**Background**

Field and laboratory staff carry a handheld pH meter in one hand and its electrode in the other, which leaves no hand for the sample. They need a clip-on holder that parks the electrode on the side of the meter.

**Goals**

- Take the standard electrode: body 12 ±0.1 mm across and 120 mm long, cap 16 mm across.
- Hold it upright at any depth, wet or dry. Electrode, cable and storage bottle weigh 0.6 N; hold at least twice that.
- Let one hand slide the electrode in or out with no more than 15 N.
- Go on and off the meter by hand, but stay there when the electrode is pulled out.
- Survive a 50 N pull away from the meter, a 100 N thumb push from the side, and a 1 m drop with the meter.

**Constraints**

- It fits the T-slot in the meter's soft rubber boot. Nominal sizes: 25 mm wide and 5.0 mm high inside, 30 mm long, mouth 9.5 mm wide between edges 2.5 mm thick. The top end is open and the lower end closed. The floor is crowned by up to 1 mm over its middle 12 mm. No boot has been measured yet.
- It may not project past the slot's 30 mm length, be wider than 30 mm, or stand more than 28 mm off the slot's floor. Mass: 10 g at most.
- Use is outdoors and at the bench, -10 to 60 °C, with splashes of sample and buffer. It is rinsed with water, wiped with 70% ethanol, and must drain.
- Volume is 20,000 a year.
- The maker is a plastics moulder. Its tools open in a straight line, without side cores, and it has nobody to trim or assemble parts.

# The design

**Holding a wet rod with one hand**

The electrode hangs with 0.6 N, so the holder needs at least 1.2 N of grip when wet, yet no more than 15 N when dry. Friction on wet plastic is perhaps 0.2, against 0.3 dry, so water alone costs a third of the grip. The body also varies by 0.2 mm. A plain hole that clears a 12.1 mm body holds nothing, and a thumbscrew adds a piece to assemble and a second hand to use. The grip has to be a spring, moulded in.

The obvious spring is an open C-shaped clip on a foot, with the electrode snapped in from the side. It fails on the thumb push when it is empty. An arm that slides nicely averages about 1.05 mm thick over 30 mm of length. With 100 N on its side, 5.4 mm above where it leaves its root, it sees 100 × 5.4 × 6 / (30 × 1.05²) = 98 MPa, and PC-ABS yields at about 55. Thickened to 1.65 mm it would survive, but stiffness grows with the cube, and a 5.5 N slide becomes about 21 N. The spring and the guard must be separate shapes.

So I put a split socket inside a closed sleeve. The sleeve takes thumbs and knocks; the socket only grips. The electrode goes in along the axis, which also means that it cannot be pulled out sideways.

The sleeve is an oval, 26.4 mm wide and 16.7 mm high. A round one that kept to the 28 mm allowed, so 19.8 mm across over the same foot and neck, would leave only about 1 mm beside each arm, and steel cores that thin and up to 17 mm long could bend as the tool fills. The oval stands 24.9 mm and still leaves 4.3 mm beside each arm. A solid oval block with a bore is out too: with the foot it comes to more than 12 g.

**The socket**

The socket's outside is 14.3 mm across and its free bore 11.78 mm at the tightest point, the waist, so a 12.0 mm body meets 0.22 mm of interference. The 76° gap faces away from the meter, and the root, about 7 mm wide, joins the sleeve's lower wall. Each arm is 1.15 to 1.35 mm thick at the waist and reaches well over the electrode's centre, so the body is held down on the root.

The root cannot give, so the arms must take up all the interference. I set the bore 0.11 mm below the sleeve's axis, which leaves a 12.0 mm electrode central. From root to roof is 12.6 mm, so that body clears the roof by 0.6 mm. The arm tips have nearly 1 mm of room to the sleeve.

If an arm opened evenly, its strain would be 0.63 × (1/6.52 − 1/6.63) = 0.16%. It bends more towards the root, so I estimate a peak of 0.35%, or 8 MPa. I estimate the sliding force at 5.5 N dry, hence 5.5 × 0.2/0.3 = 3.7 N wet.

Both mouths open to 13 mm with a 20° lead-in, 0.5 mm a side, to centre the tip. The arm ends keep a land of about 0.5 mm there. The electrode's 16 mm cap lands on the ends of socket and sleeve and is the only firm stop. Both ends are open, so water runs out.

**A foot in soft rubber**

The foot is a plate 24.4 mm wide, 30 mm long and 4.4 mm thick with fully rounded long edges. Rubber offers a catch nothing firm to hook behind, so I rely on squeeze. Two lips run along the underside and bear on the flat parts of the floor. Between them a hollow, about 1.4 mm deep, clears the 1 mm crown by nearly 0.4 mm, about as much as the lips may sink into the rubber. From the lips to the top of the wings is 5.4 mm in a 5.0 mm slot.

Pushing the electrode in drives the foot against the slot's closed end. Pulling it out is resisted by friction alone, so the foot must hold harder than the socket. I estimate 26 N.

The neck crosses the slot's mouth. It is 7.8 mm wide, 2.8 mm high to clear the 2.5 mm rubber edges, and 18 mm long. A solid neck would join foot, sleeve and root into a lump about 9 mm thick and would sink, so it is two ribs, each 1.4 mm thick, with an open space between them. The 100 N push acts 9.75 mm above the ribs' mid-height, and its tipping moment loads each rib with 100 × 9.75 / 6.4 = 152 N, or 6 MPa. Each rib also bends under its half of the push: 50 × 1.4 / (18 × 1.32² / 6) = 13 MPa. That is about 20 MPa before any stress concentration, and 0.6 mm blends keep the concentration down.

**One pull along the bore**

At 20,000 a year, with no trimming and no assembly, this is one injection moulding. I choose black PC-ABS: it is tough in the cold, and at 60 °C it still yields only at about 40 MPa. Polypropylene would creep more under an electrode parked for weeks and lose its grip.

Bore, side rooms, neck opening, hollow and drain notch all run along the same line, so the tool opens that way with no side cores. The remaining question is where the halves meet. If they met at one end, 0.5° of draft over 30 mm would take 0.26 mm off the wings and leave 0.14 mm of squeeze at the far end. Parting at mid-length halves that loss: the foot is 5.27 mm at both ends and squeezes the rubber by 0.27 to 0.4 mm all along. To keep it so, the lips have level lands without draft, narrow enough to release.

The sleeve's outside drafts 1° each way, so its wall goes from about 1.7 mm at mid-length to 1.35 mm at the rim. The bore's cores meet 2 mm in front of mid-length. The rear cores are then the longer ones and keep the piece on the ejector side. Polishing the cores makes the bore smaller and the grip tighter, so they should start on the large side.

A three-plate tool breaks off its own gates. Two pin gates feed the sleeve's rim and one feeds the foot directly, so that it need not fill through the two thin ribs. Each gate sits in a well 0.25 mm deep and leaves a pip 0.2 mm high, so nothing stands above the front face.

There is nothing to assemble. The user slides the foot into the boot from the top, notched end first, then pushes the electrode in, tip first. The storage bottle is wider than the bore, so it goes on afterwards, from below, and comes off first.

**Against the brief**

- **Size:** width and height are met, at 26.4 mm against 30 and 24.9 mm off the floor against 28. Length is not yet: 30 mm is flush with the slot and has no margin, so a piece moulded any longer projects. It must be shortened by its moulding tolerance before the tool is cut.
- **Mass:** met. About 7.3 cm³ at 1.18 g/cm³, the heavy end for PC-ABS, is 8.6 g.
- **Grip when wet:** to be tested. With the smallest body in the largest bore (11.80 mm) I estimate 1.7 N, against 1.2 N, once the tip is past the waist, about 13 mm in. Short of that it misses "any depth", and the buyer must be asked whether that will do. Creep under a parked electrode may cost the arms (1.7 − 1.2) / 1.7 = 29% at most, which has to be checked against the grade's data.
- **Sliding force:** to be tested. The largest body in the smallest bore (11.66 mm) should take 11 N dry, and 13.2 N to start if breakaway adds a fifth, against 15 N.
- **Staying in the boot:** to be tested, and the weakest point. With lips 0.1 mm lower, the usual 18 N would beat 13.2 N. But the lips vary by ±0.07 mm, and at the low end the mean squeeze would fall from 0.235 to 0.165 mm, so the hold would drop to about 12.6 N. The tightest socket could then pull the holder out. The lips as drawn give a mean squeeze of 0.335 mm and usually hold 18 × 0.335 / 0.235 = 26 N, or 18 × 0.265 / 0.235 = 20 N at the low end. Water in the slot could take a third of that and leave next to no margin over 13.2 N, so the hold has to be tested with a wet boot and a dry electrode. A boot must be measured before the tool is cut.
- **On and off by hand:** to be tested. Lips 0.1 mm lower would need up to about 25 N as the foot seats. With these I expect 25 × 0.335 / 0.235 = 36 N, and 25 × 0.405 / 0.235 = 43 N at the top of their ±0.07 mm.
- **50 N pull:** to be tested. The neck sees only 50 / (2 × 1.32 × 18) = 1 MPa, but the pull also bends the sleeve's roof, and the rubber has to hold the wings.
- **100 N side push:** to be tested. I estimate 35 MPa at the worst spots in the sleeve's wall and neck blends, which leaves little margin at 60 °C. That is for a push at mid-length. Nearer an end it also twists the ribs, which must be worked out before release, and the ribs lengthened if they come out too weak.
- **1 m drop, and grip from -10 to 60 °C:** to be tested.
- **Rinsing, ethanol and draining:** the sleeve drains through its open ends. Under a plain foot, water in the hollow could stay until the holder is off the boot, so a notch through the foot's lower end, 4 mm wide and 3 mm deep, midway between the lips, lets it out by the slot's mouth. How well it empties the slot has to be tried in a boot, and until then draining is met only in part. Ethanol on the strained arms is to be tested. Ketones and chlorinated solvents must be kept away. Sunlight and splashes of sample and buffer are to be tested on the chosen grade, alkaline ones above all, since they attack polycarbonate.

Two points stay open. The sleeve does not protect the arms from an electrode levered sideways, which can crack their roots. It needs a stop beside each arm, which isn't in the model yet. And the solid foot may sink a little, because the gates freeze long before it does; blades long enough to core it would be too slender. The height of the lands has to be corrected on the first shots.

design.py (build123d, millimetres) builds the pieces and their assembly, and ends with product, the parts list, where each made piece names the folder of its shop programs. Its other words: order: each copy with the way it comes from, and how far; show: about six seconds of the product at work; stands: false if it is held, hung or bolted down; mounted: what a wall, door or bench holds; part_of: the larger machine; limbs: a latch, tab or flap that bends as part of its piece; carries: the load of its use; yearly: how many are made in a year; spec: the ratings, loads, sizes and flows of such a product; tolerances: datums, sizes and fits that matter, by piece.

FILE: design.py
"""Slide-in pH electrode holder for a portable meter: one black moulding."""
from math import radians, tan

from build123d import *


MATERIAL = "PC-ABS"

# Outer sizes hold at the parting line, at mid-length, inner sizes at the waist; the walls draft from there to both ends.
LENGTH = 30  # the far end is open, and the socket runs through to it
WAIST_Y = -2  # before mid-length, so that the longer rear cores keep the piece on the ejector side
DRAFT, SLEEVE_DRAFT = 0.5, 1
EDGE_R, BLEND_R = 0.3, 0.3  # outer edges, inside corners at lips and root

# Foot: slides into the T-slot of the meter's rubber boot, which has the maker's own sizes
FOOT_W, FOOT_T = 24.4, 4.4
LIP_SPAN, LIP_H, LIP_R = 15.5, 1, 0.5  # lips and hollow run the foot's whole length
CREST = 0.15  # taken off each lip for a level land, which presses on the slot's floor from end to end
HOLLOW_ANGLE = 24  # slope of the hollow where it leaves the lips
NOTCH_W, NOTCH_L = 4, 3  # drains the hollow through the foot's lower end
BOOT_SLOT_H = 5  # the slot that the foot is sized for: lips and wings squeeze it by 0.4

# Neck
NECK_L, NECK_H = 18, 2.8
NECK_R = 0.6  # blends round the ribs, against a push from the side
RIB_T, RIB_PITCH = 1.4, 6.4  # open between the ribs from end to end

# Guard sleeve
SLEEVE_W, SLEEVE_H, WALL = 26.4, 16.7, 1.75

# Socket: a spring clip for the standard electrode, 12 x 120, on the sleeve's axis
ELECTRODE_D = 12
GRIP = 0.22  # interference at the waist, for bodies of 11.9 to 12.1
SOCKET_D = 14.3
GAP_ANGLE = 76
MOUTH_D, LEAD_ANGLE, LEAD_L = 13, 20, 2

# Pin gates on the front face: each breaks off at a low pip, in two sunk pads on the rim and a dimple on the foot
PAD_W, LOWER_PAD_X = 1.7, 4
DIMPLE_D, DIMPLE_Z = 1.9, 3.5
MARK_DEPTH, MARK_SLOPE = 0.25, 15
PIP_D, PIP_H = 1.1, 0.2

FOOT_Z = LIP_H + FOOT_T / 2
FOOT_TOP = LIP_H + FOOT_T
SLEEVE_Z = FOOT_TOP + NECK_H + SLEEVE_H / 2
HEIGHT = SLEEVE_Z + SLEEVE_H / 2
FLOOR_Z, ROOF_Z = FOOT_TOP + NECK_H + WALL, HEIGHT - WALL
BORE_D = ELECTRODE_D - GRIP
BORE_Z = SLEEVE_Z - GRIP / 2  # the root carries the electrode on the axis, clear of the roof; the arms take all the grip
PADS = [(0, ROOF_Z + WALL / 2), (LOWER_PAD_X, FLOOR_Z - WALL / 2)]
GATES = [(0, DIMPLE_Z), *PADS]
FRONT = Plane.XZ.offset(LENGTH / 2)
REAR = Plane((0, LENGTH / 2, 0), x_dir=(-1, 0, 0), z_dir=(0, 1, 0))


def drafted(section, length, angle):
    """A section drawn forward from y = 0, with draft on all its walls."""
    with BuildPart() as half:
        with BuildSketch(Plane.XZ):
            add(section)
        extrude(amount=length / 2)
        draft(half.faces().filter_by(Plane.XZ, reverse=True), Plane.XZ, angle)
    return half.part


def foot_section():
    """The round-edged plate, with the hollow between its two lips."""
    with BuildSketch() as section:
        with Locations((0, FOOT_Z)):
            SlotOverall(FOOT_W, FOOT_T)
        Rectangle(LIP_SPAN, 2 * FOOT_Z, mode=Mode.SUBTRACT)
        with BuildLine():
            side = Polyline((0, FOOT_Z), (LIP_SPAN / 2, FOOT_Z), (LIP_SPAN / 2, LIP_R - CREST))
            lip = JernArc(side @ 1, side % 1, LIP_R, -90 - HOLLOW_ANGLE)
            mirror(about=Plane.YZ)
            TangentArc(lip @ 1, (-(lip @ 1).X, (lip @ 1).Y), tangent=lip % 1)
        make_face()
        fillet(section.vertices().group_by(lambda v: abs(v.Y - LIP_H))[0].sort_by(Axis.X)[1:3], BLEND_R)
    return section.sketch


def sleeve_section(inset=0):
    """The sleeve's oval, so far inside its outer skin."""
    with BuildSketch() as section, Locations((0, SLEEVE_Z)):
        SlotOverall(SLEEVE_W - 2 * inset, SLEEVE_H - 2 * inset)
    return section.sketch


def socket_section():
    """The split ring: two spring arms with rounded tips."""
    half_gap = SOCKET_D * tan(radians(GAP_ANGLE / 2))
    with BuildSketch() as section:
        with Locations((0, SLEEVE_Z)):
            Circle(SOCKET_D / 2)
            Polygon((0, 0), (half_gap, SOCKET_D), (-half_gap, SOCKET_D), align=None, mode=Mode.SUBTRACT)
        with Locations((0, BORE_Z)):
            Circle(BORE_D / 2, mode=Mode.SUBTRACT)
        fillet(section.vertices().filter_by_position(Axis.Y, SLEEVE_Z + 1, HEIGHT), EDGE_R)
    return section.sketch


def room_section():
    """The open room in and round the socket, whose root blends into the sleeve's floor."""
    with BuildSketch() as section:
        add(sleeve_section(WALL))
        add(socket_section(), mode=Mode.SUBTRACT)
        fillet(section.vertices().group_by(Axis.Y)[0].sort_by(Axis.X)[1:3], BLEND_R)
    return section.sketch


def rib_section():
    """One rib of the neck, reaching into foot and sleeve."""
    with BuildSketch() as section, Locations((0, FOOT_TOP + NECK_H / 2)):
        Rectangle(RIB_T, NECK_H + WALL)
    return section.sketch


def make_holder():
    with BuildPart() as holder:
        # Front half of foot and sleeve, with rounded outer edges and level lands on the lips
        add(drafted(foot_section(), LENGTH, DRAFT))
        add(drafted(sleeve_section(), LENGTH, SLEEVE_DRAFT))
        fillet(holder.edges().group_by(Axis.Y)[0], EDGE_R)
        split(bisect_by=Plane.XY)

        # Neck ribs, blended into foot and sleeve
        with GridLocations(RIB_PITCH, 0, 2, 1):
            add(drafted(rib_section(), NECK_L, DRAFT))
        fillet(holder.edges(Select.NEW), NECK_R)
        mirror(about=Plane.XZ)

        # The room, drafted both ways from the waist, leaves the sleeve's wall and the socket standing
        room = drafted(room_section(), LENGTH + 2 * abs(WAIST_Y), -DRAFT)
        with Locations((0, WAIST_Y, 0)):
            add([room, room.mirror(Plane.XZ)], mode=Mode.SUBTRACT)

        # Lead-in for the electrode at each end
        for end in (FRONT, REAR):
            with BuildSketch(end), Locations((0, SLEEVE_Z)):
                Circle(MOUTH_D / 2)
            extrude(amount=-LEAD_L, taper=LEAD_ANGLE, mode=Mode.SUBTRACT)

        # Drain notch through the foot's lower end, from the hollow to the slot's mouth
        with BuildSketch(REAR), Locations((0, FOOT_Z)):
            Rectangle(NOTCH_W, 2 * FOOT_Z)
        extrude(amount=-NOTCH_L, taper=DRAFT, mode=Mode.SUBTRACT)

        # Gate wells and their pips
        with BuildSketch(FRONT):
            with Locations(PADS):
                Rectangle(PAD_W, WALL)
            with Locations((0, DIMPLE_Z)):
                Circle(DIMPLE_D / 2)
        extrude(amount=-MARK_DEPTH, taper=MARK_SLOPE, mode=Mode.SUBTRACT)
        with BuildSketch(FRONT.offset(-MARK_DEPTH)), Locations(GATES):
            Circle(PIP_D / 2)
        extrude(amount=PIP_H, taper=MARK_SLOPE)
    return holder.part


if __name__ == "__main__":
    holder = make_holder()
    assembly = Compound(children=[
        Location((0, 0, 0)) * holder,  # Holder-1
    ])

ARM_SWING = 4  # degrees, 0.7 at the tip, as an electrode goes in askew; a seated one takes half
ARM_X, ARM_Z = 3.6, FLOOR_Z + 1.2  # where each arm leaves the root
ARM_LOW, ARM_HIGH = FLOOR_Z + 2 * BLEND_R, ROOF_Z - 2 * BLEND_R
ARM_OUT, ARM_END = SOCKET_D / 2 + 0.1, LENGTH / 2 + 1
SLIDE_N = 5.5  # friction of a dry electrode in the socket; from 2 (11.9, wet) to 8 (12.1, dry)
BOOT_N = 26  # usual friction of the foot in the boot's slot
BREAKAWAY = 1.2  # times the sliding friction
TWIST = SLIDE_N * ELECTRODE_D / 2
DEPTH, TO_WAIST = 90, LENGTH / 2 + WAIST_Y
SIDE, MOUTH = [SLEEVE_W / 2, 0, SLEEVE_Z], [0, -LENGTH / 2, SLEEVE_Z]
ARMS, SLOT = ["friction of the two spring arms"], [f"friction of the rubber slot, {BOOT_SLOT_H} high, on the wings and lips"]

product = {
    "name": "pH electrode holder clip for a portable meter",
    "yearly": 20000,
    "part_of": "portable pH meter",
    "pieces": {"Holder": {"folder": "holder", "material": MATERIAL, "finish": "black plastic"}},
    "limbs": [
        {"name": "left arm", "of": "Holder-1", "box": [[-ARM_OUT, -ARM_END, ARM_LOW], [-ARM_X, ARM_END, ARM_HIGH]],
         "at": [-ARM_X, 0, ARM_Z], "axis": [0, -1, 0], "range": [0, ARM_SWING]},
        {"name": "right arm", "of": "Holder-1", "box": [[ARM_X, -ARM_END, ARM_LOW], [ARM_OUT, ARM_END, ARM_HIGH]],
         "at": [ARM_X, 0, ARM_Z], "axis": [0, 1, 0], "range": [0, ARM_SWING]},
    ],
    "order": [{"put": ["Holder-1"]}],
    "show": [{"move": {"left arm": swing, "right arm": swing}, "seconds": 2} for swing in (ARM_SWING, ARM_SWING / 2, 0)],
    "stands": False,
    "mounted": ["Holder-1"],  # only its foot is held, by the rubber boot of a handheld meter
    "carries": [{"on": ["Holder-1"], "newtons": 0.6, "way": [0, 1, 0]}],  # electrode, cable and bottle; in use the bore is upright
    "tolerances": {"Holder": {"datums": [[0, 0, FOOT_TOP], [FOOT_W / 4, -LENGTH / 2, FOOT_Z]],
                              "features": [{"at": [BORE_D / 2, WAIST_Y + 1, BORE_Z], "size": [-0.12, 0.02]},
                                           {"at": [LIP_SPAN / 2 - LIP_R, 0, 0], "place": 0.07}]}},
    "spec": {
        "size": [SLEEVE_W, LENGTH, HEIGHT],
        "grams": 8.6,
        "mates": [["Holder-1", "electrode 12 hole"]],  # 12.6 from root to roof; the arms stand closer, to grip, and spring aside
        "wetted": ["Holder-1"],  # by drips, rinsing and wiping; it is not dipped in the sample
        "meets": ["water", "ethanol"],
        "range_c": [-10, 60],
        "use": "held, outdoor, wet",
        "drop_mm": 1000,
        "loads": [{"on": "Holder-1", "newtons": 50, "way": [0, 0, 1], "at": [0, 0, HEIGHT]},  # a pull away from the meter
                  {"on": "Holder-1", "newtons": 100, "way": [-1, 0, 0], "at": SIDE}],  # a thumb's push from the side
        "acts": [
            {"act": "lift", "mate": "bench", "from": 0, "to": 50, "grip": "Holder-1", "at": SIDE, "by": ["weight"],
             "curve": [[0, 0.085], [50, 0.085]], "source": "worked"},
            {"act": "holder into boot", "mate": "meter boot", "from": 0, "to": LENGTH, "grip": "Holder-1", "at": SIDE, "by": SLOT,
             "curve": [[0, 0], [3, 6], [LENGTH - 1, BOOT_N], [LENGTH, 36]], "source": "usual values, not measured"},
            {"act": "electrode in", "mate": "electrode 12", "from": 0, "to": DEPTH, "hold": "Holder-1", "at": MOUTH, "by": ARMS,
             "curve": [[0, 0], [LEAD_L, 0.3], [TO_WAIST, SLIDE_N], [DEPTH, SLIDE_N]], "source": "worked"},
            {"act": "electrode turn", "mate": "electrode 12", "from": 0, "to": 90, "hold": "Holder-1", "at": MOUTH, "by": ARMS,
             "curve": [[0, 0], [2, BREAKAWAY * TWIST], [5, TWIST], [90, TWIST]], "source": "worked"},
            {"act": "electrode out", "mate": "electrode 12", "from": DEPTH, "to": 0, "hold": "Holder-1", "at": MOUTH, "by": ARMS,
             "curve": [[DEPTH, BREAKAWAY * SLIDE_N], [DEPTH - 1, SLIDE_N], [TO_WAIST, SLIDE_N], [LEAD_L, 0], [0, 0]],
             "source": "worked"},
            {"act": "holder off boot", "mate": "meter boot", "from": LENGTH, "to": 0, "grip": "Holder-1", "at": SIDE, "by": SLOT,
             "curve": [[LENGTH, BREAKAWAY * BOOT_N], [LENGTH - 1, BOOT_N], [3, 3], [0, 0]],
             "source": "usual values, not measured"},
        ],
    },
}
